**Background**
A brand that sells hobby toys online wants a foldable toy camera quadcopter with its own remote, for beginners from 14 years. It travels in a jacket pocket or small bag and goes out by parcel. Most returns in this trade come from broken landing gear, damaged blades and wrongly fitted batteries.

**Goals**
- 60,000 sets a year, selling at about 90 euros; factory cost at most 27 euros a set.
- Folds by hand, with nothing taken off, to 215 x 90 x 75 mm or less.
- Hovers for at least 12 minutes; full thrust at least 1.6 times the flying weight.
- The camera looks from level to at least 65° down in flight, with live pictures on the user's phone.
- Holds its place over a floor and senses walls on four sides.
- The remote, closed, is at most 115 x 55 x 45 mm. It holds phones 65 to 82 mm wide and 7 to 10.5 mm thick, with all controls free.

**Constraints**
- Craft and remote together, with batteries: 195 g.
- The flight battery is 3.7 V nominal, charges from 5 V USB, changes without tools and can't be fitted the wrong way round.
- A hard landing puts 10 N upward on a single landing point without damage.
- Rotor blades give way when they strike something.
- Loose cells small enough to swallow stay behind a cover that needs a tool.
- The maker is a toy factory with a toolroom, plastics moulding, decorating and assembly lines. Its usual suppliers provide metal parts, electronics, optics, rubber, textiles and packaging.

**Design reasoning**

**What the brief turns into**

The worst load is the landing: 10 N at a foot about 85 mm from an arm's hinge puts 0.85 N·m into the hinge. The hardest sizes are the folded width of 90 mm and a remote 55 mm wide that must hold an 82 mm phone.

**Folding four rotors into 90 mm**

1. *Rotors of 110 mm on 75 mm arms.* Open, the motors stand 166 mm apart across and 155 mm along. That leaves 45 mm between front and rear blade tips and about 5 mm from a tip to the hood. Each further millimetre of arm would add two to the folded length. A fixed frame loses at once: even with its blades turned lengthwise it would be more than 180 mm wide.

2. *Arms on two levels.* Front arms fold rearward and rear arms forward, 120° each. On one level, each folded motor would land on the opposite hinge: the hinges are 67 mm apart and the arms 75 mm long. So the front hinges sit 22.3 mm higher. A folded rear rotor, whose top is at 33 mm, then passes under the front arm, whose underside is at 34.3 mm. The rear arms must fold first.

3. *Legs on the arms.* Front legs are 38 mm long and rear feet 12 mm, so all rotor axes stand upright. Each leg or foot is part of the arm's lower cover, held by three screws. A broken leg costs one cover, and the body stays shut. Skids under the belly could reach into the flow sensor's and camera's view.

4. *A hinge with no metal pin.* The arm's eye turns on a 5.6 mm post of the lower shell. The post's rim enters a ring of the upper shell, so both shells carry the landing moment. A friction hinge would slacken with wear, and a bought cam hinge costs more, four times over. Instead an acetal leaf, 1.05 x 5.6 x 7.8 mm, presses a wedge into a notch of the eye. Its stiffness is 3EI/L³ = 3 x 2,800 x 0.54 / 475 = 9.6 N/mm, so 0.25 mm of preload gives 2.4 N. I estimate 43 mN·m to leave the notch, against 6 mN·m of peak motor reaction. The leaf is flat, so one moulding, turned over, serves all four hinges.

5. *ABS for arms and shells.* Polycarbonate takes harder blows but costs more and is harder to paint, and the 27 euros decide. The arm's root is only 6.5 mm high, so it is filled up to the lead channel and cored from below. I estimate 27 MPa there at 10 N, against about 42 at yield.

**Lift and blades that give way**

6. *Direct-drive brushless motors.* Geared brushed motors are cheaper but wear out and come back as returns. A bought 1403 outrunner on two 1.5 x 4 x 2 mm bearings is rated for 4 mN·m; hovering needs about 3. Hovering at 8,200 rpm against 11,000 at full throttle gives (11,000/8,200)² = 1.8 times the weight.

7. *Hinged polypropylene blades.* Each swings about 130° either way on the shoulder of its own screw, with 0.2 mm of end play. Spin pulls it straight; a knock folds it. One screw changes a blade.

**Battery and wiring**

8. *One 1,500 mAh cell in a case that slides in from the tail.* A belly hatch would cut the floor that ties the hinges together. A sprung tongue in the case's floor latches into the belly and is freed by a finger. A rebate along one lower edge meets a rib in the door, which stops the pack any other way round.

9. *One flight board on four rubber rings above the battery.* It carries the controller, gyro, radio and motor drivers. The flow sensor's plug has five ways, one empty, so it can't enter the four-way video socket, which carries up to 4.2 V; the sensor takes 3.3 V. Three leads per motor run through the arm and lie free round the eye. As the arm folds, the slack goes into a loop in the body.

**Seeing down, ahead and around**

10. *Camera on trunnions, servo above it.* A servo on the tilt axis would add 16 mm to a 36 mm pod. A short link between equal cranks turns the camera 75°. A torsion spring of 1.1 to 2.9 mN·m keeps the play on one side. With under 0.2 mN·m for the camera's weight, the servo sees about 3, against 6 rated.

11. *One roof turret.* Four infrared emitters share one receiver. Four separate sensors would need wiring at four places; this needs one seven-way plug. A flow sensor looks down through the belly cover.

**A phone wider than its remote**

12. *A three-stage telescope.* The closed jaws are 15.5 mm apart, so an 82 mm phone needs at least 66.5 mm of travel. One slide in a 47 mm case can't give that and stay guided. Two stages give 36 + 34.5 = 70.5 mm. The base first moves 20 mm, which puts the phone's lower edge 0.9 mm past the case, clear of the controls. Two springs of 0.07 N/mm, stretched 58.6 mm, press a 72 mm phone with about 8 N. The middle stage is acetal between ABS neighbours and runs under 15 mm tabs, so that a pull at the jaw's lip doesn't jam it. At the very end of the travel, though, the lip needs about 35 N, against 10 N from the springs. So the upper jaw's skirt reaches 2 mm below the tongue: fingertips hooked behind it pull almost in line with the springs, and I estimate 12 N there.

**Making**

- Shells, arms, covers, deck, visor, turret, nose bracket, camera back, cases, keys, stick caps and the phone holder except its slide: injection-moulded ABS. At 60,000 sets the moulds pay, and clips, posts and bosses come free. Most walls are 1.0 to 1.4 mm, with draft. Shells, arms and arm covers are painted.
- Detents, tilt lever and link, clamp slide: moulded acetal, for spring and low friction.
- Blades: moulded polypropylene, with edges of at least 0.6 mm so that they fill.
- Camera window: moulded tinted polycarbonate.
- Blade screws: cold headed, thread rolled. Springs: wound. Four circuit boards: FR4, made and populated by a supplier.
- Bought: motors, servo, camera, video and flow modules, cell, sticks, switches and all other screws.

**Assembly and service**

1. Build the nose pod and screw it under the lower shell, then the belly cover.
2. Slot in the contact board and video module; screw down the deck and flight board.
3. Press in the detents, set the finished arms on their posts, solder their leads and plug in the rest.
4. Fit the visor, plug in the turret and close the roof with six screws from below.
5. Fit the blades, the same hand on diagonal motors; slide in the battery.
6. Build the phone holder, slide it into the remote's front and close the case.

Motor and blade screws have dry locking patches, because liquid locker cracks ABS. Changing a whole arm means opening the body and unsoldering three leads.

**Check against the brief**

- Folded size: met, 192 x 77 x 67 mm with blades along the arms, against 215 x 90 x 75.
- Mass, 195 g: missed. I estimate 152 g for the craft and 88 g for the remote, 240 g together. Beside this craft the remote could weigh only 195 - 152 = 43 g, of which its two AAA cells alone take about 23 g. So before release the buyer must either allow about 240 g for the set, the exact limit to be settled by weighing first samples, or say which functions may go to save 45 g. The phone holder and the whole camera pod together would save less than 30 g, I estimate.
- Hover time: to be tested; 1.5 Ah x 0.8 / 5 A = 14 minutes.
- Thrust: to be tested; estimated at 1.8.
- Camera tilt: met, 75° against 65°. Its lower edge passes 5.6 mm above the floor when parked.
- Live pictures, position hold and wall sensing: to be tested.
- Remote size: met, 100 x 48 x 40 mm against 115 x 55 x 45.
- Phones: met by the jaws' travel for all but the largest, which is to be tested. At 10.5 mm thick, only 82.1 mm is left between the jaws, so an 82 mm phone has 0.1 mm to spare and must slide in endways. Moulding tolerances can use that up, so before release the stages need more travel or the jaws a smaller slope. One of 7 mm can lift at least 0.6 mm before the jaws' slopes hold it.
- Battery: 3.7 V, USB charging, tool-free change and keying met; the latch should free at about 4 N, to be tested.
- Landing at 10 N: to be tested; estimated at 27 MPa of 42 in the arm's root. The hinge isn't shown yet: its hollow post, 5.6 mm with a 3.6 mm bore, would see 850 / 14.3 = 59 MPa if it took the moment alone. The share that the upper shell and its screw take must be worked out, and the post thickened if that is too little.
- Blades give way: to be tested.
- Loose cells: met; two screws hold the remote's door.
- Cost: not costed, so the 27 euros aren't shown; parts, moulding and assembly must be priced before the moulds are ordered. ABS, moulded hinge posts and the shared detent serve it.

Known weak spots: a fall from a metre onto one leg can still break an arm; drop tests must settle whether the arms need polycarbonate after all. At the very end of its travel the phone holder may still need about 35 N if it is pulled by the lip and not by the skirt. The model doesn't yet save any of the excess mass: it still has the phone holder and all the functions.

design.py (build123d, millimetres) builds the pieces and their assembly, and ends with product, the parts list, where each made piece names the folder of its shop programs. Its other words: bodies: what moves as one, the first standing still; joins: how the copies of a body hold; joints: a tree, each at 0 in the pose drawn; loops: pins that close a linkage; springs: their two ends; cables: drawn only; order: each copy with the way it comes from, and how far; show: about six seconds of the product at work; beside: lies by the product; limbs: a latch, tab or flap that bends as part of its piece; yearly: how many are made in a year; spec: the ratings, loads, sizes and flows of such a product; drives: what moves each axis; tools: tool points with their payload; balances: it walks, flies, swims or balances. Part 1 of 3:

FILE: design.py
"""Folding brushless toy quadcopter with its remote. The nose points to -y, the craft's left is +x."""

from functools import cache
from math import acos, atan2, cos, degrees, hypot, radians, sin, tan

from build123d import *


WALL = 1.2  # shells
THIN = 1.0  # arms, nose pod, turret and battery case
DRAFT = 1.0
PLAY = 0.2

# Tapping screws for plastics: shank, pilot, clearance hole, counterbore, boss
SCREW = dict(d=1.7, pilot=1.36, clear=1.9, sink=3.6, boss=3.6)
SMALL = dict(d=1.4, pilot=1.12, clear=1.6, sink=3.0, boss=3.0)

# Body
BELLY_Z = 12.6
WAIST = 19.55  # half width at the belly
BULKHEAD_Y, TAIL_Y = -47.3, 51
SEAM_Z, POD_SEAM_Z = 40, 22.6
SEAM = [(-95, SEAM_Z), (-12, SEAM_Z), (5, 38.3, 18), (23.2, 25), (23.5, POD_SEAM_Z), (70, POD_SEAM_Z)]
CHIN_Z, POD_TOP_Z = 36.5, 29.4
# y, half width low down, where the shoulder starts, half width and height of the crest
FUSELAGE = [(-44, 20.45, 43, 14.6, 52.4), (-27, 20.45, 43, 14.6, 52.3), (-10, 20.45, 41.5, 14.5, 51.3), (7, 20.3, 38.5, 14.4, 49.1),
            (20, 19.95, 35.5, 14.3, 47.1), (31, 19.2, 34, 14.1, 45.6), (42, 17.2, 34, 13.6, 45), (53, 16.6, 34, 13, 44.8)]
SPINE_NOSE = (-58.8, 16, 43, 10.2, 52.5)
CROWN = 0.5
HOOD_SIDE = [(19.5, -11), (26.7, -25), (26.7, -44)]
HOOD_NOSE = [(25.5, -62), (21.2, -68.5), (16.6, -73.6), (9, -77.9), (0, -79.2)]
CHIN_NOSE = [(25.5, -62), (21.8, -66.6), (16.4, -70.2), (8.6, -72.8), (0, -73.6)]
CHIN_UNDER = [(25, -58.5), (20.6, -63.4), (15.2, -66.8), (8, -69.2), (0, -70)]
WING = dict(at=(13.7, -65, 51.5), side=0.1, back=0.022)  # a point of the hood's top, and its two slopes
NOSE_CONE = dict(y=-40, r=38.7, z=49, slope=0.28)
HOOD_FACET = [(18, -11.5, 50), (26, -28.5, 49.5), (26.6, -24.7, 44.5)]
SCOOP = dict(half=10.7, y=-59.9, z=50.7, flank=65)
GRILLE_COUNT, GRILLE_PITCH = 10, 1.95
POD = [(WAIST, 23.5), (28.9, 29.6, 2.5), (28.7, 43.5, 4), (26, 48.6, 3), (18, TAIL_Y, 6)]
TAIL_LEAN = 9
TAIL_PILLAR = {28.6: [(16.2, 42), (18.7, 47), (17.6, 49.4), (15.6, 49.4)], 43.6: [(13.9, 41.5), (15.9, 44.2), (15, 46.9), (13.2, 46.9)]}  # its plan at two heights
TAIL_DECK = dict(half=12.4, inner=7.6, foot=30.5, y=35.5, z=47.1)
TAIL_RING = dict(x=7.3, y=39.4, d=9.4, z=47.9)
TAIL_RIBS, TAIL_RIB_PITCH = 5, 2.8
GRIP_RIBS = [(19.5, 47.2, 0), (25.5, 46.3, 0.35)]  # y, height of the crest there, how far the side has drawn in
VISOR = dict(half=21.4, top=47.3, eye_x=17.4, eye_z=43.7, tongue=6, tongue_y=-66.6)
NOSE_SCREW = (20.9, -54.6)
KEY_AT, KEY_D, KEY_GUIDE_Z = (0, -9), 4.2, 48
LIP_H = 1.2  # how far a lip or rib reaches past a seam
# Along each flank, ribs of either shell reach in turn behind the other's wall: y, and x of the face that bears
FLANK_RIBS = {"lower": [(-8, 18.8), (3, 18.72), (16.5, 18.57)], "upper": [(-2.5, 18.75), (7.5, 18.7)]}
SPIGOT_H = 0.8  # a screw boss that enters the piece which it joins
BELLY_VENTS = dict(count=7, pitch=2.5, wide=1.3, y0=-45.7, y1=-42.4)
KEY_GAP = 0.35  # over a key's flange, so that no tolerance presses its switch

# Arm hinges
PIVOT = (22, 33.5)
EYE_Z = {"front": 38, "rear": 15.7}
EYE_R, EYE_H, ARM_ANGLE = 5, 6.5, 33
POST_D, POST_H, POST_WEB, POST_RIM, FOLD = 5.6, 6.65, 1.4, 1.2, 120
# The detent's leaf gives 9.6 N/mm: 2.4 N in a notch, 7 N at the top of its flank, and so 43 N mm to fold an arm even when greased
DETENT_ANGLE, DETENT_H, DETENT_PRELOAD = 210, 5.6, 0.25
LEAF = dict(length=7.8, thick=1.05, out=5.15, nose=0.4)
NOTCH_DEPTH = 0.6  # the nose bears on both flanks, at 45 degrees, so the arm has no play about its pivot
DETENT_KEY, DETENT_WALL = (8.75, 11.75, 4.9, 7.3), 0.95  # along the leaf and out from the pivot

# Arms, from the underside of the eye
ARM_LENGTH, CRANK, ARM_HALF = 75, 3.8, 4.35
ARM_BOTTOM, ARM_RIDGE = -3.7, 8.7
ROOF_FROM, STEP = 18, (20, 24.5)
SEAT_R, SEAT_TOP, SEAT_FLOOR = 8.8, 5.2, 3.2
ROOT_WEB, WIRE_WAY_END, WIRE_WAY_TOP = 4, 7.6, 2.9  # the root is filled up to the leads' channel, which ends in their notch
ROOT_SLOT = (7, 22, -6.9, -5.6, 4.5)  # cores that web from below: along, across and its roof
COVER_SCREWS, LEG_SCREW_R, FOOT_SCREW, FOOT_LEDGE_ANGLE = (30, 59), 8.9, (5.4, 300), 60
LEG_ANGLE, LEG_HALF, LEG_R, LEG_SEAM = -15, 4.2, 13, 0.3
LEG_TIP = dict(half=2.8, r0=8.9, r1=11.8)
HEEL_R, HEEL_ANGLE = (6.58, 7.7), 80  # the curved wall by which a leg bears under the motor's floor
FOOT_D = (6.4, 4.6)

# Motor, a 1403 outrunner, from the face that it stands on
BELL_R, BELL_H, BELL_TOP = 8.45, 6.7, 9.1
MOTOR_PCD, SHAFT_D, BELL_RELIEF = 9, 1.5, 0.45
MOTOR_FLOOR, MOTOR_PAD, MOTOR_HEAD_D = 1.2, 2.2, 4.2  # the seat's floor, its thickness under a screw, and that screw's head
BLADE_PIVOT = 4.7
ROTOR_ANGLE = {"front left": 50, "front right": 151, "rear left": 135, "rear right": 47}
BLADE_SWING = {"front left": (-8, -5), "front right": (-19, -17), "rear left": (4, -2), "rear right": (12, 13)}
CLOCKWISE = ("front left", "rear right")

# Blade: distance from its pivot, leading edge (across, high), trailing edge (across, high), thickness
BLADE = [(1.9, 1.6, 3.3, -1.7, 2.7, 2.4), (4.5, 3.0, 3.7, -3.4, 2.0, 2.2), (8, 4.6, 4.2, -5.2, 1.1, 1.8), (15, 5.2, 4.2, -7.2, 0, 1.3), (25, 4.9, 3.1, -7.9, -0.6, 1.05),
         (35, 4.2, 1.8, -6.9, -0.9, 1.0), (44, 3.1, 0.5, -4.8, -1.1, 0.9), (48, 2.6, 0, -3.5, -1.1, 0.85), (50.3, 2.0, -0.4, -2.2, -1.1, 0.8)]
BLADE_EDGE = 0.6  # a land in place of a sharp edge, so that it fills
CAMBER = 0.04
AEROFOIL = [(0, 0), (0.12, 0.6), (0.38, 1), (0.7, 0.7), (1, 0)]  # along the chord, share of camber and thickness
BLADE_FOLD = (129.5, 132.5)  # back and forward, until it meets the other blade's hub
HUB_D, HUB_H = 5.5, 4.8
HEAD_D, HEAD_H = 3.7, 1.1
SHOULDER_D, SHOULDER_H = 2.2, 3.7
THREAD_D, THREAD_PITCH, THREAD_LENGTH = 1.4, 0.3, 1.9  # M1.4
RECESS = (1.9, 0.5, 0.8)  # the cross: long, wide, deep

# Turret
TURRET_Y, TURRET_PAD_Z, TURRET_Z, TURRET_TOP = -30, 53.1, 56.8, 63.1
TURRET_PLAN = [(6.9, 13.9), (10.8, 10), (10.8, 6.3), (13.9, 3.4)]
NECK_D, EMITTER_Z, DOME_D = 21, 60, 5.2
TURRET_SCREW, TURRET_SCREW_Z = 4.5, 51.1
NECK_SLOT, NECK_SLOT_ANGLE = (11, 4.6), 135  # passes the turret's plug, 8 x 2.8, and clocks the neck

# Nose pod
TILT_Y, TILT_Z, TILT = -63.5, 18.8, 75
CHEEK_R, CHEEK_IN, CHEEK_OUT = 9, 10.85, 18.1
BRACKET_FRONT, BRIDGE_Y, BRACKET_BACK, SHELF_Z = -63.2, -53.1, -47.9, 29.2
BRACKET_SCREW, COVER_SEAT_Z = (13.6, -50.5), TILT_Z - SPIGOT_H - THIN
LAMP_X, LAMP_Y, LAMP_Z, OVAL_Y, OVAL_D = 14.2, -67.1, 21, -71.8, 3.6
CAMERA = dict(half=10.3, high=8.7, front=-10.7, joint=-2.5, back=5)
TRUNNION_D, TRUNNION_FLAT = 3.5, 2.6
SERVO_AT, SERVO_X, SERVO_LONG, SERVO_THICK = (-58.7, 33.3), (-4.6, 10.4), 13.5, 6.2
CRANK_R, CRANK_ANGLE, PIN_D, LINK_HUB, TILT_PLAY = 4.5, -60, 1.6, 3.5, 0.1
LEVER_X, LINK_X, PIN_END = (12.3, 13.7), (13.85, 14.95, 16.55), 15.4
# A torsion spring on the right trunnion, 1.1 to 2.9 N mm, keeps all play of the tilt on one side
TILT_SPRING = dict(wire=0.3, r=2.15, pitch=0.4, turns=4, start=155, x=-15.9, fixed_leg=8.6, moving_leg=4.5, preload=45)

# Battery and what lies round it
PACK = dict(half=14.3, front=-21, back=51.5, bottom=BELLY_Z + WALL + 0.15, top=29.45)
PACK_GRIP = [(8.6, PACK["back"]), (8.6, 54.6), (10.2, 55.8), (10.2, 58, 1.4)]  # a flared end that finger and thumb pull
PACK_KEY = dict(x=12.4, high=1.8)  # a rebate along one lower edge; a rib in the door stops the pack any other way round
LATCH = dict(half=4.6, thick=1.3, root=34.5, tip=51.8, catch=46.5, barb=1.0, lift=5.4, stop=1.7)  # 4 N on its ramp frees it
SOCKET_Z = 26.2
CONTACT_Y, CONTACT_HALF, CONTACT_Z = -24.4, 10, (17, 29.6)
WIFI_Y, WIFI_HALF, WIFI_Z = -43.4, 11, (16, 34)
BELLY_HATCH = dict(half=10, y0=-40.6, y1=-28.4, screw=13.6)
FLOW_H = 3.5  # the flow sensor's board over the belly cover
DECK = dict(half=15.8, y0=-26, y1=36, z=29.8)
DECK_SCREWS = [(s * 16.7, y) for s in (1, -1) for y in (-14, 12)]
BOARD = dict(half=15.5, y0=-28, y1=35, z=34.8, thick=1.0)
BOARD_SCREWS, SPIGOT_D = [(s * 12.2, y) for s in (1, -1) for y in (-21.7, 31.7)], 3
RING_SQUEEZED = 0.8  # O-rings of 1 mm cord under the board, pressed by a fifth
SWITCH_H, SWITCH_BODY, PLUNGER_D, KEY_TRAVEL, PLUG_H = 9.5, 3.5, 3.5, 0.25, 5.4  # 6 x 6 tactile switches, and JST SH plugs
# Places on the flight board: holes for the leads, and sockets (x, y, turned)
MOTOR_PADS = {name: [(sx * 13.9, y + 6.9 * k) for k in (-1, 0, 1)] for name, sx, y in (("front left", 1, -8.5), ("front right", -1, -8.5), ("rear left", 1, 18), ("rear right", -1, 18))}
PHASE_COLOURS = ("red", "black", "white")
BATTERY_PADS, AERIAL_PAD, BAROMETER_AT = [(2.6, -25.4), (-2.6, -25.4)], (6.6, 32.6), (-10, 14.5)
SOCKETS = {"turret": (0, -16.6, 180), "servo": (10.2, -12, -90), "right lamp": (10.2, -5, -90), "left lamp": (10.2, 1.4, -90), "wifi": (-10.2, -12.2, 90), "flow": (-10.2, -3.5, 90)}
# Each socket's nets from pin 1 on, with the colour of their wires; both ends of a lead follow this list.
# The flow sensor's plug has a fifth way, left empty, so that it can't enter the video module's socket, which carries the cell's voltage
WAYS = {"turret": {"IR_ECHO": "white", "+3V3": "red", "IR1": "yellow", "IR2": "green", "IR3": "blue", "IR4": "grey", "GND": "black"},
        "servo": {"GND": "brown", "VSW": "red", "SERVO": "orange"},
        "left lamp": {"LAMP1": "red", "LAMP_RETURN": "black"}, "right lamp": {"LAMP2": "red", "LAMP_RETURN": "black"},
        "wifi": {"VSW": "red", "GND": "black", "RX": "yellow", "TX": "white"}, "flow": {"+3V3": "red", "GND": "black", "SCL": "yellow", "SDA": "white", None: None}}
BLADE_CONTACTS, CONTACT_LEADS = (3, 0, -3), [(4, 20.5), (-4, 20.5)]
CELL = dict(half=12.5, y0=-6.5, y1=49.5, z0=PACK["bottom"] + THIN + 2, thick=10)

REMOTE = dict(length=100, width=47.4, high=34, corner=13.5, bevel=2.9, seam=13.8, wall=1.4, lap=1.0, thicker=0.65)
REMOTE_AT, REMOTE_TURN = (10, -166), 30
STICKS, WELL_D, WELL_HOLE, CAP_D = [(s * 33.4, 1.7) for s in (-1, 1)], 20.8, 14, 12.3
STICK_PIVOT_Z, STICK_TILT, CAP_Z = 21.5, 18, (37.2, 40.3)
STICK_UNIT = dict(half=6.5, high=11.2, pins=8, pitch=2.5, legs=(6.3, 5))  # the usual two-potentiometer thumb stick
STICK_TURNS = (90, 0)  # one kind of unit serves both sides, with its potentiometers away from the keys
KEYS = [(s * x, y) for s in (-1, 1) for x, y in ((18.4, 5.3), (18.4, -3.4), (26, -14.2), (34.9, -14.2))]
REMOTE_KEY_D, ON_KEY_AT, ON_KEY_D, LAMP_HOLE = 5.2, (25.6, 15.6), 6.6, (-18.6, 15.6)
CHANNEL = dict(half=12.8, z=18.3)
PANEL_Y, JAW_Y = (-20.3, 8.4), (14.3, 24.4)
# The phone's clamp is a telescope of base, slide and tongue. The base carries the panel, which is the lower jaw, out past the remote's top edge.
# Slide and tongue then draw the upper jaw away against two springs, for phones 65 to 82 wide and 7 to 10.5 thick
STAGE = {"base": dict(half=12.6, wall=(9.7, 11.1), rear=-22.6, travel=20), "slide": dict(half=9.55, wall=(6.9, 8.35), rear=-22.6, travel=36), "tongue": dict(half=6.75, wall=(4.35, 5.55), rear=-20.4, travel=34.5)}
STAGE_FRONT, STAGE_FLOOR, STAGE_PLAY = 23.1, 1.1, 0.15
# Each stage slides under tabs of the one round it. They are long, and the slide is of acetal, so that a pull at the jaw's lip doesn't jam it
STAGE_TAB_Y, CHANNEL_TAB_Y, TAB, TAB_LEAD_IN = (6, 20.9), ((0, 6), (14, 20)), 1.2, (0.8, 0.3)
LUG = dict(long=1.5, z=STAGE_FLOOR + TAB + 2 * STAGE_PLAY)  # it passes over the tab, to a stop on the tab's front end
STAGE_STOP_Y = STAGE_TAB_Y[1] - LUG["long"]
PHONE_Z, JAW_SKIRT_Z = CHANNEL["z"] + 7.8, CHANNEL["z"] + 2.7  # the face that the phone's back lies on, and the lower jaw's lower edge
JAW_PULL_Z = CHANNEL["z"] + 0.4  # the upper jaw's skirt reaches below the tongue, so that fingertips can pull it in line with the springs
JAW = dict(seats=(4.6, 20.1), root=7.6, mouth=10.6, slope=2, lip=1.35)  # each jaw's slope wedges the phone down
CLAMP_STOP, CLAMP_STOP_D = (0, 1.5), 3  # a post of the remote's back, in a slot of the base
CLAMP_PADS, CLAMP_PAD, PAD_RECESS = [(s * 6, 10) for s in (1, -1)], (4, 8, 1), 0.6
CLAMP_PIN = dict(d=1.5, length=22, y=-21.3)  # the springs' hooks pass between it and the panel's apron
CLAMP_SPRING = dict(wire=0.4, outer=4, coils=78, free=37.5, y0=CLAMP_PIN["y"] + CLAMP_PIN["d"] / 2, y1=19, post=2.2)
SPRING_X, SPRING_Z = (2.15, -2.15), CHANNEL["z"] + 4.45
REMOTE_SCREWS = [(s * x, y) for s in (1, -1) for x, y in ((42.6, -9.6), (39.6, 15))]
BEEPER_AT = STICKS[0]  # under the board
REMOTE_BOARD = dict(length=93, width=40.4, corner=10.5, thick=1.2)
BAY = dict(half=24.6, wide=11.1, roof=12, cell_z=6.8, door=31.5, screw=28.6)  # two AAA cells, 10.5 x 44.5
BAY_END, CELL_Y, TAG_TOP = BAY["half"] - 0.03, 5.4, 16.5  # the end contacts' tags stand through the board, and are soldered on its top


# ---- Features that many pieces use

def plane(axis, at):
    """The sketch plane across an axis. Its points are (x, y), (y, z) or (x, z)."""
    return {"z": Plane.XY.offset(at), "x": Plane.YZ.offset(at), "y": Plane.XZ.offset(-at)}[axis]


def polar(r, angle, at=(0, 0)):
    return at[0] + r * cos(radians(angle)), at[1] + r * sin(radians(angle))


def both_sides(points):
    """Half an outline and its mirror image about x = 0."""
    return [*points, *((-p[0], *p[1:]) for p in reversed(points) if p[0])]


def rect(x0, x1, y0, y1, r=0):
    return [(x0, y0, r), (x1, y0, r), (x1, y1, r), (x0, y1, r)]


def sense(points):
    """1 for an outline that runs anticlockwise, else -1."""
    return 1 if sum(a[0] * b[1] - a[1] * b[0] for a, b in zip(points, points[1:] + points[:1])) > 0 else -1


def inset(points, by):
    """An outline moved inward, with its corner radii."""
    way, moved = sense(points), []
    for a, b, c in zip(points[-1:] + points[:-1], points, points[1:] + points[:1]):
        u, v = (Vector(p[1] - q[1], q[0] - p[0]).normalized() * way for p, q in ((a, b), (b, c)))
        shift = (u + v) * (by / (1 + u.dot(v)))
        radius = max(b[2] - by * (1 if u.cross(v).Z * way > 0 else -1), 0.3) if len(b) > 2 and b[2] else 0
        moved.append((b[0] + shift.X, b[1] + shift.Y, radius))
    return moved


def outline(points, at=0, axis="z"):
    """A sketch through corners (u, v) or (u, v, radius)."""
    face = Face(Wire.make_polygon([p[:2] for p in points[::sense(points)]]))
    for p in (p for p in points if len(p) > 2 and p[2]):
        face = face.fillet_2d(p[2], [face.vertices().sort_by_distance((*p[:2], 0))[0]])
    return plane(axis, at).location * face


def prism(points, start, end, draft=0, axis="z"):
    """An outline extruded along an axis; with draft it narrows toward the end."""
    on = plane(axis, start)
    if on.z_dir.dot(Vector(1, 1, 1)) * (end - start) < 0:
        on, points = Plane(on.origin, on.x_dir, -on.z_dir), [(p[0], -p[1], *p[2:]) for p in points]
    with BuildPart() as part:
        extrude(outline(points), abs(end - start), dir=(0, 0, 1), taper=draft)
    return on.location * part.part.solid()


def peg(at, start, end, d, draft=0, axis="z"):
    """A round boss or hole along an axis; with draft it narrows toward the end."""
    origin = plane(axis, start).from_local_coords(at)
    on = Plane(origin, z_dir=Vector(*(float(axis == a) for a in "xyz")) * (end - start))
    length = abs(end - start)
    return Solid.make_cone(d / 2, d / 2 - length * tan(radians(draft)), length, on) if draft else Solid.make_cylinder(d / 2, length, on)


def turned(profile, at=(0, 0)):
    """A profile of (radius, z) revolved about an upright axis."""
    with BuildPart() as part:
        revolve(outline(profile, 0, "y"), Axis.Z)
    return Pos(*at) * part.part


def pilot(at, mouth, floor, screw):
    """The cored hole for a tapping screw, with its lead-in."""
    r, way, taper = screw["pilot"] / 2, 1 if floor > mouth else -1, 0.006 * abs(floor - mouth)
    return turned([(0, mouth - way * 0.01), (r + 0.26, mouth - way * 0.01), (r + taper, mouth + way * 0.3), (r - taper, floor), (0, floor)], at)


def sunk_hole(at, mouth, seat, through, screw):
    """A screw's clearance hole with the well for its head."""
    way, sink, clear = 1 if seat > mouth else -1, screw["sink"] / 2, screw["clear"] / 2
    return turned([(0, mouth - way * 0.1), (sink - 0.05 + 0.011 * abs(seat - mouth), mouth - way * 0.1), (sink - 0.05, seat), (clear, seat), (clear, through + way * 0.1), (0, through + way * 0.1)], at)


def box(x0, x1, y0, y1, z0, z1):
    return Solid.make_box(x1 - x0, y1 - y0, z1 - z0, Plane((x0, y0, z0)))


def beyond(origin, normal):
    """All that lies on the side of a plane to which its normal points."""
    return Plane(origin, z_dir=normal) * Solid.make_box(400, 400, 200, Plane((-200, -200, 0)))


def mirrored(*shapes):
    """Shapes of the left side with their images on the right."""
    return [*shapes, *(s.mirror(Plane.YZ) for s in shapes)]


def cut(*shapes):
    add(list(shapes), mode=Mode.SUBTRACT)


def keep(shape):
    add(shape, mode=Mode.INTERSECT)


# ---- Body shells

def fuselage_section(y, side, shoulder, crest, top, wall):
    low, start = (side - wall, 20), (side - wall - (shoulder - 20) * 0.02, shoulder)
    knee, edge = (start[0] - 0.6, top - min(2.4 + 0.09 * max(y + 10, 0), 5) - 0.5 * wall), (crest - 0.5 * wall, top - wall)
    flip = lambda *points: [(-u, v) for u, v in points]
    with BuildSketch(plane("y", y)) as sketch:
        with BuildLine():
            Polyline(*flip(start, low), low, start)
            Bezier(start, knee, edge)
            ThreePointArc(edge, (0, top + CROWN - wall), *flip(edge))
            Bezier(*flip(edge, knee, start))
        make_face()
    return sketch.sketch.face()


def hood_plan(nose, z, by):
    """The outline of the hood or the chin at a height, moved inward."""
    points = [p[:2] for p in inset(both_sides(HOOD_SIDE + nose), by)]
    n = len(HOOD_SIDE)
    with BuildSketch(Plane.XY.offset(z)) as sketch:
        with BuildLine():
            Polyline(*points[-n - 1:], *points[:n + 1])
            Spline(points[n:-n])
        make_face()
    return sketch.sketch.face()


def wing_z(x, y):
    return WING["at"][2] - WING["side"] * (x - WING["at"][0]) - WING["back"] * (y - WING["at"][1])


def facet(points, wall):
    """What lies outside a facet through three points of the left side, sunk by the wall."""
    a, b, c = map(Vector, points)
    normal = (b - a).cross(c - a).normalized()
    normal *= 1 if normal.X > 0 else -1
    return beyond(a - normal * wall, normal)


def hood(wall):
    cone = NOSE_CONE
    x, y, _ = WING["at"]
    brow = [(24.3, -62, wing_z(24.3, -62)), (25.2, -28, wing_z(25.2, -28)), (26.5, -40, 47.8)]
    with BuildPart() as part:
        loft([hood_plan(HOOD_NOSE, SEAM_Z - 2, wall - 0.05), hood_plan(HOOD_NOSE, 55, wall + 0.45)], ruled=True)
        keep(turned([(0, 30), (45, 30), (45, cone["z"] - wall - cone["slope"] * (45 - cone["r"])), (0, cone["z"] - wall + cone["slope"] * cone["r"])], (0, cone["y"])))
        cut(*mirrored(beyond((x, y, wing_z(x, y) - wall), (WING["side"], WING["back"], 1))))
        cut(*mirrored(facet(HOOD_FACET, wall), facet(brow, wall)))
    return part.part


def pod_slab(z0, z1, wall):
    """Both rear hinge pods as one slab, from the seam toward z1."""
    plan, way = inset(both_sides(POD), wall), 1 if z1 > z0 else -1
    edge = 1.6 if way > 0 else 1.2
    with BuildPart() as part:
        loft([outline(plan, z0), outline(inset(plan, 0.3), z1 - way * (edge + 0.6 * wall)), outline(inset(plan, 0.3 + edge - 0.4 * wall), z1 - way * wall)], ruled=True)
    return part.part


@cache
def upper_body(wall):
    """The solid under the upper shell's skin, or the room that lies a wall further in."""
    lean = radians(TAIL_LEAN)
    flank = SCOOP["half"] + 0.3 * wall
    rise = 4 * tan(radians(SCOOP["flank"]))
    scoop = both_sides([(flank, SCOOP["z"] - wall), (flank + rise, SCOOP["z"] + 4 - wall)])
    with BuildPart() as part:
        loft([fuselage_section(*row, wall) for row in FUSELAGE])
        loft([fuselage_section(SPINE_NOSE[0] - 0.5, *SPINE_NOSE[1:], wall), fuselage_section(*FUSELAGE[0], wall)], ruled=True)
        cut(prism(rect(-30, 30, -70, -15), 0, SEAM_Z - 1))
        add(hood(wall))
        with BuildPart(mode=Mode.SUBTRACT):
            add(prism(scoop, -85, -55, axis="y"))
            cut(beyond((0, SCOOP["y"] + wall, SCOOP["z"] - 0.3 * wall), (0, 1, -0.6)))
        deck = TAIL_DECK
        if wall < WALL / 2:
            with BuildPart():
                add(prism([(deck["foot"] - 2, 45.2), (deck["y"], deck["z"]), (54, deck["z"] - 0.8), (54, 44.4), (deck["y"], 44.8)], -16, 16, axis="x"))
                keep(prism(both_sides([(deck["half"] + 2.2, 43), (deck["half"] - 0.8, 48)]), 20, 60, axis="y"))
                cut(prism(both_sides([(deck["inner"], 42), (deck["inner"] + 0.2, 48)]), 20, deck["y"] + 1, axis="y"))
        cut(beyond((0, TAIL_Y - 0.15 - wall, POD_SEAM_Z), (0, cos(lean), sin(lean))))
        add(pod_slab(POD_SEAM_Z - 1, POD_TOP_Z, wall))
    return part.part


@cache
def lower_body(wall):
    """The solid under the lower shell's skin, or the room that lies a wall further in."""
    plan = inset(rect(-WAIST, WAIST, BULKHEAD_Y, 32, 1.6), wall)
    with BuildPart() as part:
        add(prism(inset(plan, -0.53), SEAM_Z + 2, BELLY_Z + wall, DRAFT))
        add(pod_slab(POD_SEAM_Z + 1, BELLY_Z, wall))
        with BuildPart():
            loft([hood_plan(CHIN_UNDER, CHIN_Z, 0.25 + 1.15 * wall), hood_plan(CHIN_NOSE, SEAM_Z + 2, 1.15 * wall - 0.1)], ruled=True)
            if wall:
                cut(box(-40, 40, -90, 0, 0, CHIN_Z + wall))
    return part.part


def below_seam(gap=0.0):
    return prism([(-95, -20), *((p[0], p[1] + gap, *p[2:]) for p in SEAM), (70, -20)], -60, 60, axis="x")


def at_hinges(feature):
    """A feature drawn about the front left pivot, put at all four: feature(end, z of the eye)."""
    front = Pos(PIVOT[0], -PIVOT[1]) * feature("front", EYE_Z["front"])
    rear = (Pos(PIVOT[0], -PIVOT[1]) * feature("rear", EYE_Z["rear"])).mirror(Plane.XZ)
    return mirrored(front, rear)


def along(angle, u, v):
    """A point u along a direction and v to its left."""
    return polar(v, angle + 90, polar(u, angle))


def arm_slot(end, z):
    """The opening in which an arm swings; its two ends are the stops."""
    opened, folded = -CRANK - ARM_HALF - 0.05, -CRANK + ARM_HALF + 0.05
    points = [(0, 0), along(-ARM_ANGLE, 7, opened), along(-ARM_ANGLE, 24, opened), along(FOLD - ARM_ANGLE, 24, folded), along(FOLD - ARM_ANGLE, 3, folded)]
    floor = CHIN_Z + WALL if end == "front" else BELLY_Z + WALL
    return prism(points, floor, z + EYE_H + 0.4)


def detent_points(points):
    """Points along the detent's leaf and out from the pivot, about the front left pivot."""
    return [(*along(DETENT_ANGLE, p[1], p[0]), *p[2:]) for p in points]


def battery_door():
    half = PACK["half"] + PLAY
    return prism(both_sides([(half, BELLY_Z + WALL), (half + 0.15, POD_SEAM_Z), (half, PACK["top"] + 0.3)]), TAIL_Y - 6, TAIL_Y + 0.8, axis="y")


def visor_opening():
    return prism(both_sides([(VISOR["half"] + 2.3, 30), (VISOR["half"] + 2.3, SEAM_Z + 0.5), (VISOR["half"], VISOR["top"])]), -90, -61.5, axis="y")


def turret_screws():
    return [(s * TURRET_SCREW, TURRET_Y + s * TURRET_SCREW) for s in (1, -1)]


def hinge_cap(end, z):
    """What the upper shell puts on a hinge: the screw's boss, a ring that takes the post's rim and bears on the eye, and a pin that keeps the detent down."""
    top, r = z + POST_H, POST_D / 2 + 0.04
    with BuildPart() as part:
        add(peg((0, 0), top + 8, top, SCREW["boss"] + 0.05, 0.6))
        add(turned([(r + 0.25, top), (4.3, top), (4.45, top + 8), (r - 0.07, top + 8), (r, top + 0.25)]))
        add(peg(detent_points([(DETENT_KEY[0] - 0.3, 6.1)])[0], top + 8, z + DETENT_H + 0.1, 2.2, DRAFT))
    return part.part


def flank_ribs(shell):
    """The ribs of one shell, each stepped back where it passes the seam."""
    lower, ribs = shell == "lower", []
    for y, x in FLANK_RIBS[shell]:
        root, tip, half = (BELLY_Z + WALL / 2, SEAM_Z + 2, 0.75) if lower else (SEAM_Z + 8, POD_TOP_Z + 4, 0.62)
        with BuildPart(mode=Mode.PRIVATE) as rib:
            add(prism(rect(x - 0.8 - half, x + 0.6, y - half, y + half), root, tip, 0.6))
            step = box(x, WAIST + 1, y - 1, y + 1, POD_SEAM_Z, SEAM_Z + 8)
            if lower:
                keep(below_seam(LIP_H))
                cut(step - below_seam())
            else:
                cut(below_seam(-LIP_H), step & below_seam())
        ribs.append(rib.part)
    return mirrored(*ribs)


def row(count, pitch):
    return [(k - (count - 1) / 2) * pitch for k in range(count)]


def grille_slots():
    """Air passes between the ribs behind the scoop."""
    return [prism(rect(x - 0.52, x + 0.52, SCOOP["y"] - 0.05, SCOOP["y"] + 1.25), 54, 48, 0.6) for x in row(GRILLE_COUNT - 1, GRILLE_PITCH)]


def neck_slot(by, start, end, draft=0):
    long, wide = (size / 2 + by for size in NECK_SLOT)
    return Rot(0, 0, NECK_SLOT_ANGLE) * prism(rect(-long, long, -wide, wide, 2 + by), start, end, draft)


def roof_details():
    """The turret's pad, the tail's rings, ribs and pillars, the grip ribs, and the grille behind the scoop."""
    ring = TAIL_RING
    tail_rib = [(28, 46.1), (31, 46.9), (TAIL_DECK["y"] + 1.5, 46.5), (TAIL_DECK["y"] + 1.5, 45.2), (28, 45.7)]
    grille_rib = [(SCOOP["y"] + y, SCOOP["z"] + z) for y, z in ((-0.6, -0.2), (-0.1, 0.8), (1.4, 1.6), (1.4, -0.2))]
    grip_rib = lambda z, drawn: [(11.6, z - 1.6), (15.4 - drawn, z - 0.1), (19.3 - drawn, z - 4.6), (19.45 - drawn, z - 12.5), (14, z - 12.5)]
    grips = [Solid.make_loft([outline([(u - drop, v - 0.7 * drop) for u, v in grip_rib(z, drawn)], y + dy, "y").outer_wire() for dy, drop in ((-2.9, 1.9), (-0.9, 0), (0.9, 0), (2.9, 1.9))], ruled=True) for y, z, drawn in GRIP_RIBS]
    pillar = Solid.make_loft([outline(plan, z).outer_wire() for z, plan in TAIL_PILLAR.items()], ruled=True)
    return [peg((0, TURRET_Y), 52, TURRET_PAD_Z, NECK_D - 0.2), *mirrored(peg((ring["x"], ring["y"]), 44.8, ring["z"], ring["d"] + 0.5, 5), pillar, *grips),
            *(prism(tail_rib, x - 0.7, x + 0.7, axis="x") for x in row(TAIL_RIBS, TAIL_RIB_PITCH)),
            *(prism(grille_rib, x - 0.48, x + 0.48, axis="x") for x in row(GRILLE_COUNT, GRILLE_PITCH))]


def upper_openings():
    return [*at_hinges(arm_slot), visor_opening(), battery_door()]


def make_upper_shell():
    ring = TAIL_RING
    with BuildPart() as inside:
        add([*at_hinges(hinge_cap), *mirrored(peg(NOSE_SCREW, 53, SEAM_Z + 1.5, SCREW["boss"] + 0.4, DRAFT)), peg(KEY_AT, 53, KEY_GUIDE_Z, KEY_D + 2.7, 0.8),
             *(peg(at, 54, TURRET_SCREW_Z, 4.4) for at in turret_screws()), *flank_ribs("upper")])
        keep(upper_body(WALL / 2))
        add(at_hinges(lambda end, z: hinge_cap(end, z) & box(-20, 20, -20, 20, 0, z + EYE_H)))
    with BuildPart() as part:
        add([upper_body(0), *roof_details()])
        dish = turned([(0, ring["z"] - 0.4), (2.6, ring["z"] - 0.6), (3.4, ring["z"] - 1), (3.9, ring["z"] + 0.1), (0, ring["z"] + 0.1)], (ring["x"], ring["y"]))
        cut(upper_body(WALL), *mirrored(dish))
        cut(below_seam(), *upper_openings())
        cut(*grille_slots())
        add(inside.part)
        cut(*at_hinges(lambda end, z: pilot((0, 0), z + POST_H, z + POST_H + 4.1, SCREW)), *mirrored(pilot(NOSE_SCREW, SEAM_Z + 1.5, SEAM_Z + 7, SCREW)),
            turned([(0, KEY_GUIDE_Z - 0.1), (KEY_D / 2 + 0.6, KEY_GUIDE_Z - 0.1), (KEY_D / 2 + 0.17, KEY_GUIDE_Z + 0.4), (KEY_D / 2 + 0.1, 55), (0, 55)], KEY_AT),
            Pos(0, TURRET_Y) * neck_slot(THIN + 0.1, 56, 49), *(peg(at, 49, 56, SMALL["clear"]) for at in turret_screws()))
    return part.part


def card_slot(y, half, z0, z1, thick=1.0):
    """Two grooved posts on the belly that hold an upright board by its edges."""
    with BuildPart() as post:
        add(prism(rect(half - 1.2, half + 1.4, y - 1.35, y + thick + 1.35), BELLY_Z + WALL / 2, z1, 0.6))
        cut(prism(rect(half - 3, half + 0.25, y - 0.2, y + thick + 0.2), z1 + 0.1, z0, 0.6))
    return mirrored(post.part)


def belly_screws():
    return [(s * BELLY_HATCH["screw"], (BELLY_HATCH["y0"] + BELLY_HATCH["y1"]) / 2) for s in (1, -1)]


def hinge_post(end, z):
    """What the lower shell puts under a hinge: the post with a rim that enters the upper shell, a thrust face, and the detent's key on a step that keeps its leaf off the floor."""
    floor = (CHIN_Z if end == "front" else BELLY_Z) + WALL / 2
    r, top, bore = POST_D / 2, z + POST_H, SCREW["boss"] / 2 + 0.04
    with BuildPart() as part:
        add(turned([(0, floor), (r + 0.04, floor), (r + 0.04, z), (r - 0.04, top + POST_RIM - 0.25), (r - 0.29, top + POST_RIM), (bore + 0.05, top + POST_RIM), (bore, top), (0, top)]))
        add(peg((0, 0), floor, z, 8) & box(-3, 5, -5, 5, 0, 60))
        add(prism(detent_points(rect(*DETENT_KEY, 0.4)), z - 0.2, z + 2.9))
        add(prism(detent_points(inset(rect(*DETENT_KEY), -0.4)), floor, z, DRAFT))
    return part.part


def lower_holes():
    """Openings that pass the nose pod's plugs, the vents under the video module, the belly hatch, and the window of the battery's latch."""
    hatch, vents = BELLY_HATCH, BELLY_VENTS
    in_chin = [rect(-15.5, -4.5, -60, -54, 1.5), rect(11.6, 16.4, -62, -57.6, 1.2)]
    in_belly = [rect(-hatch["half"], hatch["half"], hatch["y0"], hatch["y1"], 1.5), rect(-LATCH["half"] - 1.4, LATCH["half"] + 1.4, LATCH["catch"] - 11, LATCH["catch"] + 2 * PLAY, 0.8),
                *(rect(x - vents["wide"] / 2, x + vents["wide"] / 2, vents["y0"], vents["y1"], 0.5) for x in row(vents["count"], vents["pitch"]))]
    return [*(prism(plan, CHIN_Z - 1, CHIN_Z + 2) for plan in in_chin), *(prism(plan, BELLY_Z - 1, BELLY_Z + WALL + 0.1) for plan in in_belly)]


def make_lower_shell():
    root, guide = BELLY_Z + WALL / 2, PACK["half"] + PLAY
    tongue, y = VISOR["tongue"], VISOR["tongue_y"]
    with BuildPart() as part:
        add(lower_body(0))
        cut(lower_body(WALL))
        keep(below_seam())
        add(flank_ribs("lower"))
        cut(*at_hinges(arm_slot), battery_door(), *lower_holes())
        # posts and bosses, the deck's tied to the wall
        add([*at_hinges(hinge_post), *mirrored(peg(NOSE_SCREW, CHIN_Z + WALL / 2, SEAM_Z + 1.5, 5.8, 0.6)),
             *(peg(at, root, DECK["z"], SCREW["boss"] + 0.3, 0.6) for at in DECK_SCREWS),
             *(prism(rect(*sorted((x, x * 1.15)), v - 0.95, v + 0.95), root, DECK["z"] - 0.5, 0.6) for x, v in DECK_SCREWS),
             *(peg(at, root, root + 4.2, SCREW["boss"] + 0.1, 0.6) for at in belly_screws()), *mirrored(peg(BRACKET_SCREW, CHIN_Z + WALL / 2, CHIN_Z + WALL + SPIGOT_H, 5.8))])
        # a wall that keeps the rear leads from the battery, the rib that keys the battery, and a lug that keeps the servo in its place
        add([*mirrored(prism(rect(guide, guide + 1.2, 20, 34.5), root, DECK["z"] - 1, 0.5)), box(PACK_KEY["x"] + PLAY, guide + 0.5, 41, TAIL_Y - 0.6, root, BELLY_Z + WALL + PACK_KEY["high"] - 0.1),
             prism(rect(SERVO_X[0] - 1.6, SERVO_X[0] - 0.05, -53.4, -50), CHIN_Z + WALL / 2, CHIN_Z - 2.4, 2)])
        # the battery's guides and front stops, slots for two boards, and the groove for the visor's tongue
        add([*mirrored(*(prism(rect(guide, 19.1, v - 0.6, v + 0.6), root, 23, 0.6) for v in (-2, 20)), box(guide + 0.1, guide + 0.1 + WALL, 41, TAIL_Y - 1, root, root + 3.3)),
             *mirrored(prism(rect(CONTACT_HALF + 0.6, 19.1, PACK["front"] - 1.6, PACK["front"]), root, 23, 0.6)),
             *card_slot(CONTACT_Y, CONTACT_HALF, CONTACT_Z[0], 25), *card_slot(WIFI_Y, WIFI_HALF, WIFI_Z[0], 24),
             *(box(-tongue - 1, tongue + 1, v, v + WALL, CHIN_Z + WALL / 2, SEAM_Z - 0.3) for v in (y - 0.1 - WALL, y + 1.2))])
        cut(*at_hinges(lambda end, z: sunk_hole((0, 0), CHIN_Z if end == "front" else BELLY_Z, z + POST_H - POST_WEB, z + POST_H, SCREW)),
            *mirrored(sunk_hole(NOSE_SCREW, CHIN_Z, SEAM_Z + 0.4, SEAM_Z + 1.5, SCREW), peg(BRACKET_SCREW, CHIN_Z - 1, CHIN_Z + 3, SCREW["clear"]), peg(BRACKET_SCREW, CHIN_Z - 1, CHIN_Z + SPIGOT_H, SCREW["boss"] + 0.2)),
            *(pilot(at, DECK["z"], DECK["z"] - 6, SCREW) for at in DECK_SCREWS), *(pilot(at, BELLY_Z, root + 4.4, SCREW) for at in belly_screws()))
    return part.part


def visor_body(back):
    """The solid behind the visor's face, which leans out from the chin to the hood's rim."""
    with BuildPart() as part:
        loft([hood_plan(CHIN_NOSE, SEAM_Z + 0.05, 1.3), hood_plan(HOOD_NOSE, VISOR["top"] - 0.05, 0.7)], ruled=True)
    return Pos(0, back) * part.part


def make_visor():
    half, tongue, y = VISOR["half"], VISOR["tongue"], VISOR["tongue_y"]
    spot, normal = visor_body(0).find_intersection_points(Axis((VISOR["eye_x"], -90, VISOR["eye_z"]), (0, 1, 0)))[0]
    eye = Plane(spot, z_dir=normal).location * turned([(0, -0.2), (1, -0.35), (1.7, -0.75), (2.6, -0.45), (2.9, -0.55), (3.4, -0.25), (3.6, 0.8), (0, 0.8)])
    low, top = CHIN_Z + WALL + 0.1, SEAM_Z + 1.2
    with BuildPart() as part:
        add(visor_body(0))
        keep(prism(both_sides([(half + 1.1, SEAM_Z + 0.1), (half + 1.1, SEAM_Z + 2.9), (half - 0.15, VISOR["top"] - 0.1)]), -90, -60, axis="y"))
        cut(*mirrored(eye), visor_body(2.4))
        loft([outline(rect(-tongue - more, tongue + more, SEAM_Z + 0.1, top + more), v, "y") for v, more in ((y - 4.2, 0.1), (y + 1.1, 0))], ruled=True)
        add(box(-tongue, tongue, y, y + 1.1, low, top - 0.3))
        cut(prism([(y, SEAM_Z + 0.1), (y - 8, SEAM_Z + 0.23), (y - 8, low), (y, low)], -tongue, tongue, axis="x"))
    return part.part


def vee(tip, radius, reach):
    """Flanks at 45 degrees that open along y from a rounded tip."""
    apex = tip - radius * (2**0.5 - 1)
    return [(0, apex, radius), (reach - apex, reach), (apex - reach, reach)]


def make_detent():
    """A leaf with a wedge nose, pushed on a key and shut in by the upper shell; x runs along the leaf, y out from the pivot. Drawn unbent."""
    a0, a1, b0, b1 = [v + way * DETENT_WALL for v, way in zip(DETENT_KEY, (-1, 1, -1, 1))]
    inner, outer = LEAF["out"], LEAF["out"] + LEAF["thick"]
    tip, flank, _ = vee(EYE_R - NOTCH_DEPTH - DETENT_PRELOAD, LEAF["nose"], inner)
    plan = [tip, (*flank, 0.3), (LEAF["length"], inner, 0.4), (a0, b0, 0.6), (a1, b0, 1.2), (a1, b1, 1.2), (a0, b1, 0.6), (LEAF["length"], outer, 0.4), (-0.7, outer, 0.3), (-0.7, tip[1] + 0.7, 0.3)]
    with BuildPart() as part:
        loft([outline(inset(plan, by), z) for by, z in ((0.013, 0), (-0.013, DETENT_H / 2), (0.013, DETENT_H))], ruled=True)
        cut(prism(inset(rect(*DETENT_KEY, 0.4), 0.025), -1, DETENT_H + 1))
    return part.part


def push_key(d, foot, flange, top):
    """A key on a stem that stands on its switch; the flange keeps it in the case."""
    r = d / 2
    with BuildPart() as part:
        add(turned([(0, foot), (1.35, foot), (1.5, flange - 1), (r + 0.8, flange - 1), (r + 0.8, flange), (r, flange), (r - 0.05, top, 0.4), (0, top)]))
    return part.part


def make_power_key():
    """A cap pushed on its switch's plunger before the roof goes on, whose guide then shuts its shoulder in"""
    r, bore, top = KEY_D / 2, PLUNGER_D / 2 - 0.025, 52.4
    seat, shoulder = BOARD["z"] + BOARD["thick"] + SWITCH_H, KEY_GUIDE_Z - KEY_GAP
    with BuildPart() as part:
        add(turned([(0, top - 1.2), (1, top - 1.2), (1.1, seat), (bore, seat), (bore, seat - 2.5), (bore + 0.25, seat - 2.8), (bore + 1.3, seat - 2.8), (bore + 1.25, shoulder), (r, shoulder), (r - 0.05, top, 0.5), (0, top)]))
    return part.part


def make_deck():
    # the battery bay's roof, which carries the flight board
    half, z = DECK["half"], DECK["z"]
    top, spigot = BOARD["z"] - RING_SQUEEZED, BOARD["z"] + BOARD["thick"]
    (x, y0), (_, y1) = BOARD_SCREWS[:2]
    with BuildPart() as part:
        with BuildSketch(Plane.XY.offset(z)):
            add(outline(rect(-half, half, DECK["y0"], DECK["y1"], 2)))
            with Locations(DECK_SCREWS):
                Circle(2)
                Circle(SCREW["clear"] / 2, mode=Mode.SUBTRACT)
            with Locations((0, 5)), GridLocations(12, 15, 2, 3):
                RectangleRounded(8, 11, 2, mode=Mode.SUBTRACT)
        extrude(amount=WALL)
        # each screw seats on a spigot, which sets the squeeze of the ring under the board
        add([peg(at, z + 0.5, end, d, 0.6) for at in BOARD_SCREWS for end, d in ((top, 5.1), (spigot, SPIGOT_D + 0.1))])
        add(mirrored(prism(rect(x - 0.6, x + 0.6, y0, y1), z + 0.5, top - 0.8, 0.6)))
        cut(*[pilot(at, spigot, z + WALL, SMALL) for at in BOARD_SCREWS])
    return part.part


def make_belly_cover():
    # with the flow sensor's window and four vents
    hatch = BELLY_HATCH
    y = (hatch["y0"] + hatch["y1"]) / 2
    with BuildPart() as part:
        add(prism(rect(-hatch["screw"] - 2.6, hatch["screw"] + 2.6, hatch["y0"] - 1.5, hatch["y1"] + 1.5, 3), BELLY_Z, BELLY_Z - WALL, 3))
        rim = rect(-hatch["half"] + 0.15, hatch["half"] - 0.15, hatch["y0"] + 0.15, hatch["y1"] - 0.15, 1.4)
        add(prism(rim, BELLY_Z, BELLY_Z + FLOW_H, 1))
        cut(prism(inset(rim, 1.2), BELLY_Z, BELLY_Z + FLOW_H + 1, -0.6))
        # the rim stands only at its corners, so that the vents' air passes the sensor
        cut(*[prism(gap, BELLY_Z + FLOW_H + 0.1, BELLY_Z + WALL) for gap in (rect(-6.5, 6.5, hatch["y0"] - 1, hatch["y1"] + 1), rect(-12, 12, y - 3, y + 3))])
        with BuildSketch(Plane.XY.offset(BELLY_Z)):
            with Locations((0, y)):
                Circle(2.6)
                with Locations([(s * x, 0) for s in (1, -1) for x in (4.9, 7.3)]):
                    SlotOverall(7, 1.2, rotation=90)
            with Locations(belly_screws()):
                Circle(SCREW["clear"] / 2)
        extrude(amount=-WALL, mode=Mode.SUBTRACT)
    return part.part


# ---- Arms, drawn along x from the pivot as the front left one is

MOTOR_AT = (ARM_LENGTH, -CRANK)
ON_LEG = Pos(*MOTOR_AT) * Rot(0, 0, LEG_ANGLE)


def arm_plan(wall):
    """The beam in plan, from its cranked root to the middle of the motor seat."""
    front, rear = -CRANK - ARM_HALF + wall, -CRANK + ARM_HALF - wall
    if wall:
        root = front + ROOT_WEB
        return [(5.4, rear), (5.4, root + 1.55), (10, root), (STEP[1] - 1.5, root), (STEP[1] + 2, front), (ARM_LENGTH, front), (ARM_LENGTH, rear)]
    return [(0, 0), (0.4, -4.6), (3.2, -4.9), (7.7, front), (ARM_LENGTH, front), (ARM_LENGTH, rear), (6.2, rear), (4, 2.6)]


def under_arm(lift=0.0):
    """All that lies below the arm's stepped underside, lifted."""
    return prism([(-20, -60), (-20, lift), (STEP[0] + 0.3 * lift, lift), (STEP[1] + 0.3 * lift, ARM_BOTTOM + lift), (110, ARM_BOTTOM + lift), (110, -60)], -40, 40, axis="y")

def arm_body(wall):
    """The solid arm without its eye, or the channel that lies a wall further in."""
    end = ARM_LENGTH - SEAT_R
    gable = [(-CRANK + s * 6, z) for s, z in ((-1, -9), (-1, ARM_RIDGE - 2.8 - 1.1 * wall), (-0.12, ARM_RIDGE - 0.15 - 1.1 * wall), (0.12, ARM_RIDGE - 0.15 - 1.1 * wall), (1, ARM_RIDGE - 2.8 - 1.1 * wall), (1, -9))]
    ridge = [(ROOF_FROM + wall, -9), (ROOF_FROM + wall, EYE_H - wall), (ROOF_FROM + 3.5 + wall, ARM_RIDGE - wall), (end - 3.4 - wall, ARM_RIDGE - wall), (end - 0.1 - wall, SEAT_TOP - 0.6 * wall), (end - 0.1 - wall, -9)]
    with BuildPart() as top:
        add(prism(gable, 0, ARM_LENGTH, axis="x"))
        keep(prism(ridge, -20, 20, axis="y"))
        add(prism(rect(-6, ROOF_FROM + 4, -12, 6), -9, EYE_H - 2.9 * wall))
        add(prism(rect(end - 3, ARM_LENGTH + 1, -12, 6), -9, SEAT_FLOOR - wall if wall else SEAT_TOP))
    with BuildPart() as part:
        add(prism(arm_plan(wall), ARM_BOTTOM - bool(wall), ARM_RIDGE + 1, 0.7))
        keep(top.part)
        add(peg(MOTOR_AT, ARM_BOTTOM - bool(wall), SEAT_FLOOR - MOTOR_FLOOR * wall if wall else SEAT_TOP, 2 * (SEAT_R - wall), 0.9))
    return part.part


def wire_way():
    """The notch and groove by which the leads leave the root and pass round the eye."""
    with BuildPart() as part:
        add(prism([(4.5, -1.1), (WIRE_WAY_END, -1.5), (WIRE_WAY_END, 1.5), (3, 6.5), polar(6.5, 98), *(polar(4.55, angle) for angle in (98, 77, 56, 35, 14))], -1, WIRE_WAY_TOP))
    return part.part


def root_slot():
    return prism(rect(*ROOT_SLOT[:4]), ARM_BOTTOM, ROOT_SLOT[4], 0.6)


def leg_notch():
    return ON_LEG * prism(rect(6, 15, -LEG_HALF - 0.1, LEG_HALF + 0.1), ARM_BOTTOM - 1, LEG_SEAM, 0.7)


def motor_screws():
    return [polar(MOTOR_PCD / 2, a, MOTOR_AT) for a in (0, 120, 240)]


def cover_screws(leg):
    """Two along the beam, and one at the leg or foot: place, the head's seat, and the face that it draws the cover to."""
    seat, face = ARM_BOTTOM + 1.4, ARM_BOTTOM + 2.4
    last = (polar(LEG_SCREW_R, LEG_ANGLE, MOTOR_AT), LEG_SEAM - 2, LEG_SEAM) if leg else (polar(*FOOT_SCREW, MOTOR_AT), seat, face)
    return [*(((x, -CRANK - 1.0), seat, face) for x in COVER_SCREWS), last]


@cache
def arm(leg):
    screws = cover_screws(leg)
    with BuildPart() as bosses:
        add([peg(at, ARM_RIDGE, face, SMALL["boss"] + 0.2, 0.6) for at, _, face in screws])
        add([prism(rect(x - 0.6, x + 0.6, y - 3.2, y), ARM_RIDGE, face + 0.5, 0.6) for (x, y), _, face in screws[:2]])
        add([peg(at, SEAT_FLOOR, SEAT_FLOOR - MOTOR_PAD, MOTOR_HEAD_D + 0.2) for at in motor_screws()])
        if not leg:
            # a web behind the foot's screw, and a ledge opposite: the foot bears on both
            for angle, half, end in ((FOOT_SCREW[1], 1.3, screws[2][2] + 0.3), (FOOT_LEDGE_ANGLE, 0.65, ARM_BOTTOM + THIN + 0.1)):
                add(Pos(*MOTOR_AT) * Rot(0, 0, angle) * prism(rect(FOOT_SCREW[0], SEAT_R, -half, half), SEAT_FLOOR, end, 0.6))
        keep(arm_body(THIN / 2))
    with BuildPart() as part:
        add(arm_body(0))
        if leg:
            with BuildPart(mode=Mode.PRIVATE) as shoulder:
                add(prism([(7.5, -LEG_HALF - 0.15), (LEG_R, -LEG_HALF + 0.1, 0.8), (LEG_R, LEG_HALF - 0.1, 0.8), (7.5, LEG_HALF + 0.15)], LEG_SEAM, SEAT_TOP, 3))
                keep(prism([(7, 0), (7, SEAT_TOP - 0.4), (9, SEAT_TOP - 0.5), (11.5, 3.4, 3), (LEG_R + 0.5, 1.2), (LEG_R + 0.5, 0)], -6, 6, axis="y"))
            add(ON_LEG * shoulder.part)
            cut(leg_notch())
        add(peg((0, 0), 0, EYE_H, 2 * EYE_R, 0.6))
        cut(arm_body(THIN), under_arm(), wire_way(), root_slot())
        add(bosses.part)
        bore = POST_D / 2 + 0.1
        cut(turned([(0, -0.1), (bore + 0.4, -0.1), (bore + 0.03, 0.3), (bore - 0.03, EYE_H + 0.1), (0, EYE_H + 0.1)]))
        for angle in (DETENT_ANGLE + ARM_ANGLE, DETENT_ANGLE + ARM_ANGLE - FOLD):
            cut(Rot(0, 0, angle - 90) * prism(vee(EYE_R - NOTCH_DEPTH - 0.09, LEAF["nose"] - 0.1, EYE_R + 1), EYE_H + 0.1, -0.1, 0.6))
        # the motor's well, with holes for its screws, its shaft end and its leads
        cut(peg(MOTOR_AT, SEAT_TOP + 0.1, SEAT_FLOOR, 15.1, 2), peg(MOTOR_AT, 0, SEAT_TOP, 4))
        cut(*[peg(at, 0, SEAT_TOP, 1.8) for at in motor_screws()], prism(rect(ARM_LENGTH - 7.2, ARM_LENGTH - 4.2, -CRANK - 1.6, -CRANK + 1.6, 0.8), 0, SEAT_TOP))
        cut(*[pilot(at, face, seat + 5.55, SMALL) for at, seat, face in screws])
    return part.part


def leg_rows(z):
    """The front leg at a height: half width, inner and outer radius."""
    f = (LEG_SEAM - z) / (LEG_SEAM + EYE_Z["front"])
    mix = lambda a, b: a + (b - a) * f
    return mix(LEG_HALF - 0.15, LEG_TIP["half"]), mix(8.0, LEG_TIP["r0"]), mix(LEG_R, LEG_TIP["r1"])


def leg_section(z, shrink=0.0):
    half, r0, r1 = leg_rows(z)
    return outline([(r0 + shrink, shrink - half), (r1 - shrink, shrink - half, 0.7), (r1 - shrink, half - shrink, 0.7), (r0 + shrink, half - shrink)], z)


@cache
def arm_cover(leg):
    floor = -EYE_Z["front" if leg else "rear"]
    with BuildPart() as part:
        with BuildSketch(Plane.XY.offset(ARM_BOTTOM)):
            add(outline(inset(arm_plan(THIN), 0.2)))
            with Locations(MOTOR_AT):
                Circle(SEAT_R - THIN - 0.15)
            if leg:
                add(ON_LEG * outline(rect(5, 9, -3.7, 3.7)))
        extrude(amount=6)
        keep(under_arm(THIN + 0.1))
        cut(under_arm(), box(0, WIRE_WAY_END, -10, 10, -1, 3))
        add([peg(at, ARM_BOTTOM + 0.5, face, 4.4, 0.6) for at, _, face in cover_screws(leg)])
        if leg:
            # a channel, open toward the motor, up which a driver reaches the leg's screw
            with BuildPart(mode=Mode.PRIVATE) as post:
                loft([leg_section(floor, 0.45), leg_section(floor + 0.9), leg_section(LEG_SEAM)], ruled=True)
                groove = [outline(rect(6, r1 - web, -half + side, half - side), z) for z, web, side in ((floor - 1, 1.0, 0.9), (ARM_BOTTOM - 0.02, 2.48, 2.43)) for half, _, r1 in [leg_rows(z)]]
                loft(groove, ruled=True, mode=Mode.SUBTRACT)
            add(ON_LEG * post.part)
            # the heel: it centres the leg in the motor's seat, and takes a push on the foot 7.6 from the screw
            with BuildPart(mode=Mode.PRIVATE) as heel:
                inner, outer = HEEL_R
                add(turned([(inner, ARM_BOTTOM + 0.5), (outer - 0.06, ARM_BOTTOM + 0.5), (outer - 0.12, SEAT_FLOOR - MOTOR_FLOOR), (inner + 0.05, SEAT_FLOOR - MOTOR_FLOOR)]))
                keep(prism([(0, 0), polar(12, -HEEL_ANGLE), (15, 0), polar(12, HEEL_ANGLE)], ARM_BOTTOM, SEAT_FLOOR, 0.6))
                cut(box(0, 12, -2.4, 2.4, LEG_SEAM - 0.1, SEAT_FLOOR))
            add(ON_LEG * heel.part)
        else:
            top, tip = FOOT_D[0] / 2, FOOT_D[1] / 2
            add(turned([(0, floor), (tip - 0.6, floor), (tip, floor + 0.6), (top, ARM_BOTTOM), (top, ARM_BOTTOM + 0.5), (0, ARM_BOTTOM + 0.5)], MOTOR_AT))
            cut(turned([(0, floor + 1.2), (tip - 1.1, floor + 1.2), (top - 1, ARM_BOTTOM + THIN + 0.2), (0, ARM_BOTTOM + THIN + 0.2)], MOTOR_AT))
        cut(*[sunk_hole(at, ARM_BOTTOM, seat, face, SMALL) for at, seat, face in cover_screws(leg)])
    return part.part


def other_hand(shape):
    with BuildPart() as part:
        add(mirror(shape, Plane.XZ, mode=Mode.PRIVATE))
    return part.part


def make_front_left_arm():
    return arm(True)


def make_front_right_arm():
    return other_hand(arm(True))


def make_rear_right_arm():
    return arm(False)


def make_rear_left_arm():
    return other_hand(arm(False))


def make_front_left_cover():
    return arm_cover(True)


def make_front_right_cover():
    return other_hand(arm_cover(True))


def make_rear_right_cover():
    return arm_cover(False)


def make_rear_left_cover():
    return other_hand(arm_cover(False))


# ---- Blades

def blade_section(x, lead_y, lead_z, trail_y, trail_z, thick):
    """A cambered section with a small land at each edge."""
    chord = lead_y - trail_y
    edge = max(BLADE_EDGE, thick - 0.7)
    skin = lambda side: [(lead_y - chord * f, lead_z + (trail_z - lead_z) * f + CAMBER * chord * full + side * (edge + (thick - edge) * full) / 2)
                         for f, full in AEROFOIL]
    with BuildSketch(plane("x", x)) as sketch:
        with BuildLine():
            for side in (1, -1):
                Spline(skin(side))
            for k in (0, -1):
                Line(skin(1)[k], skin(-1)[k])
        make_face()
    return sketch.sketch.face()


@cache
def make_blade_anticlockwise():
    with BuildPart() as part:
        loft([blade_section(*row) for row in BLADE])
        r = HUB_D / 2
        add(turned([(0, 0), (r - 0.06, 0), (r, 3), (r - 0.03, HUB_H - 0.3), (r - 0.33, HUB_H), (0, HUB_H)]))
        bore, sink, seat = (SHOULDER_D + PLAY) / 2, (HEAD_D + PLAY) / 2, SHOULDER_H - PLAY
        cut(turned([(0, -1), (bore + 0.04, -1), (bore, seat), (sink, seat), (sink + 0.03, HUB_H + 1), (0, HUB_H + 1)]))
    return part.part


def make_blade_clockwise():
    return other_hand(make_blade_anticlockwise())


def cross(long, wide):
    """The outline of a cross recess."""
    return [p for a in (0, 90, 180, 270) for p in (along(a, long / 2, -wide / 2), along(a, long / 2, wide / 2), along(a, wide / 2, wide / 2))]


def make_blade_screw():
    """A shoulder screw; z = 0 is the shoulder, which seats on the bell."""
    top, r, neck = SHOULDER_H + HEAD_H, THREAD_D / 2, (THREAD_D - 0.65 * THREAD_PITCH) / 2
    with BuildPart() as part:
        add(turned([(0, -THREAD_LENGTH), (r - 0.2, -THREAD_LENGTH), (r, 0.2 - THREAD_LENGTH), (r, -THREAD_PITCH), (neck, 0.05 - THREAD_PITCH), (neck, 0), (SHOULDER_D / 2, 0), (SHOULDER_D / 2, SHOULDER_H),
                    (HEAD_D / 2, SHOULDER_H), (HEAD_D / 2, top - 0.25), (HEAD_D / 2 - 0.25, top), (0, top)]))
        cut(prism(cross(*RECESS[:2]), top + 0.1, top - RECESS[2]))
    return part.part


# ---- Turret, about its own upright axis

def turret_plan():
    return both_sides([*TURRET_PLAN, *((x, -y) for x, y in reversed(TURRET_PLAN))])


TURRET_BOSSES = [(s * TURRET_SCREW, s * TURRET_SCREW) for s in (1, -1)]
TURRET_BOARD_Z, TURRET_BOARD_R = TURRET_Z - 0.2, 9


def emitter_window():
    """A window through the cap's front wall, with a shallow ring round it."""
    reach = TURRET_PLAN[0][1]
    with BuildPart() as part:
        add(peg((0, EMITTER_Z), -reach - 1, -reach + 1.3, 3.3, 1, axis="y"))
        add(peg((0, EMITTER_Z), -reach - 1, -reach + 0.2, 4.7, 5, axis="y"))
    return part.part


def turret_hollow():
    return prism(inset(turret_plan(), THIN + 0.1), TURRET_Z - 0.1, TURRET_TOP - 1.15, DRAFT)
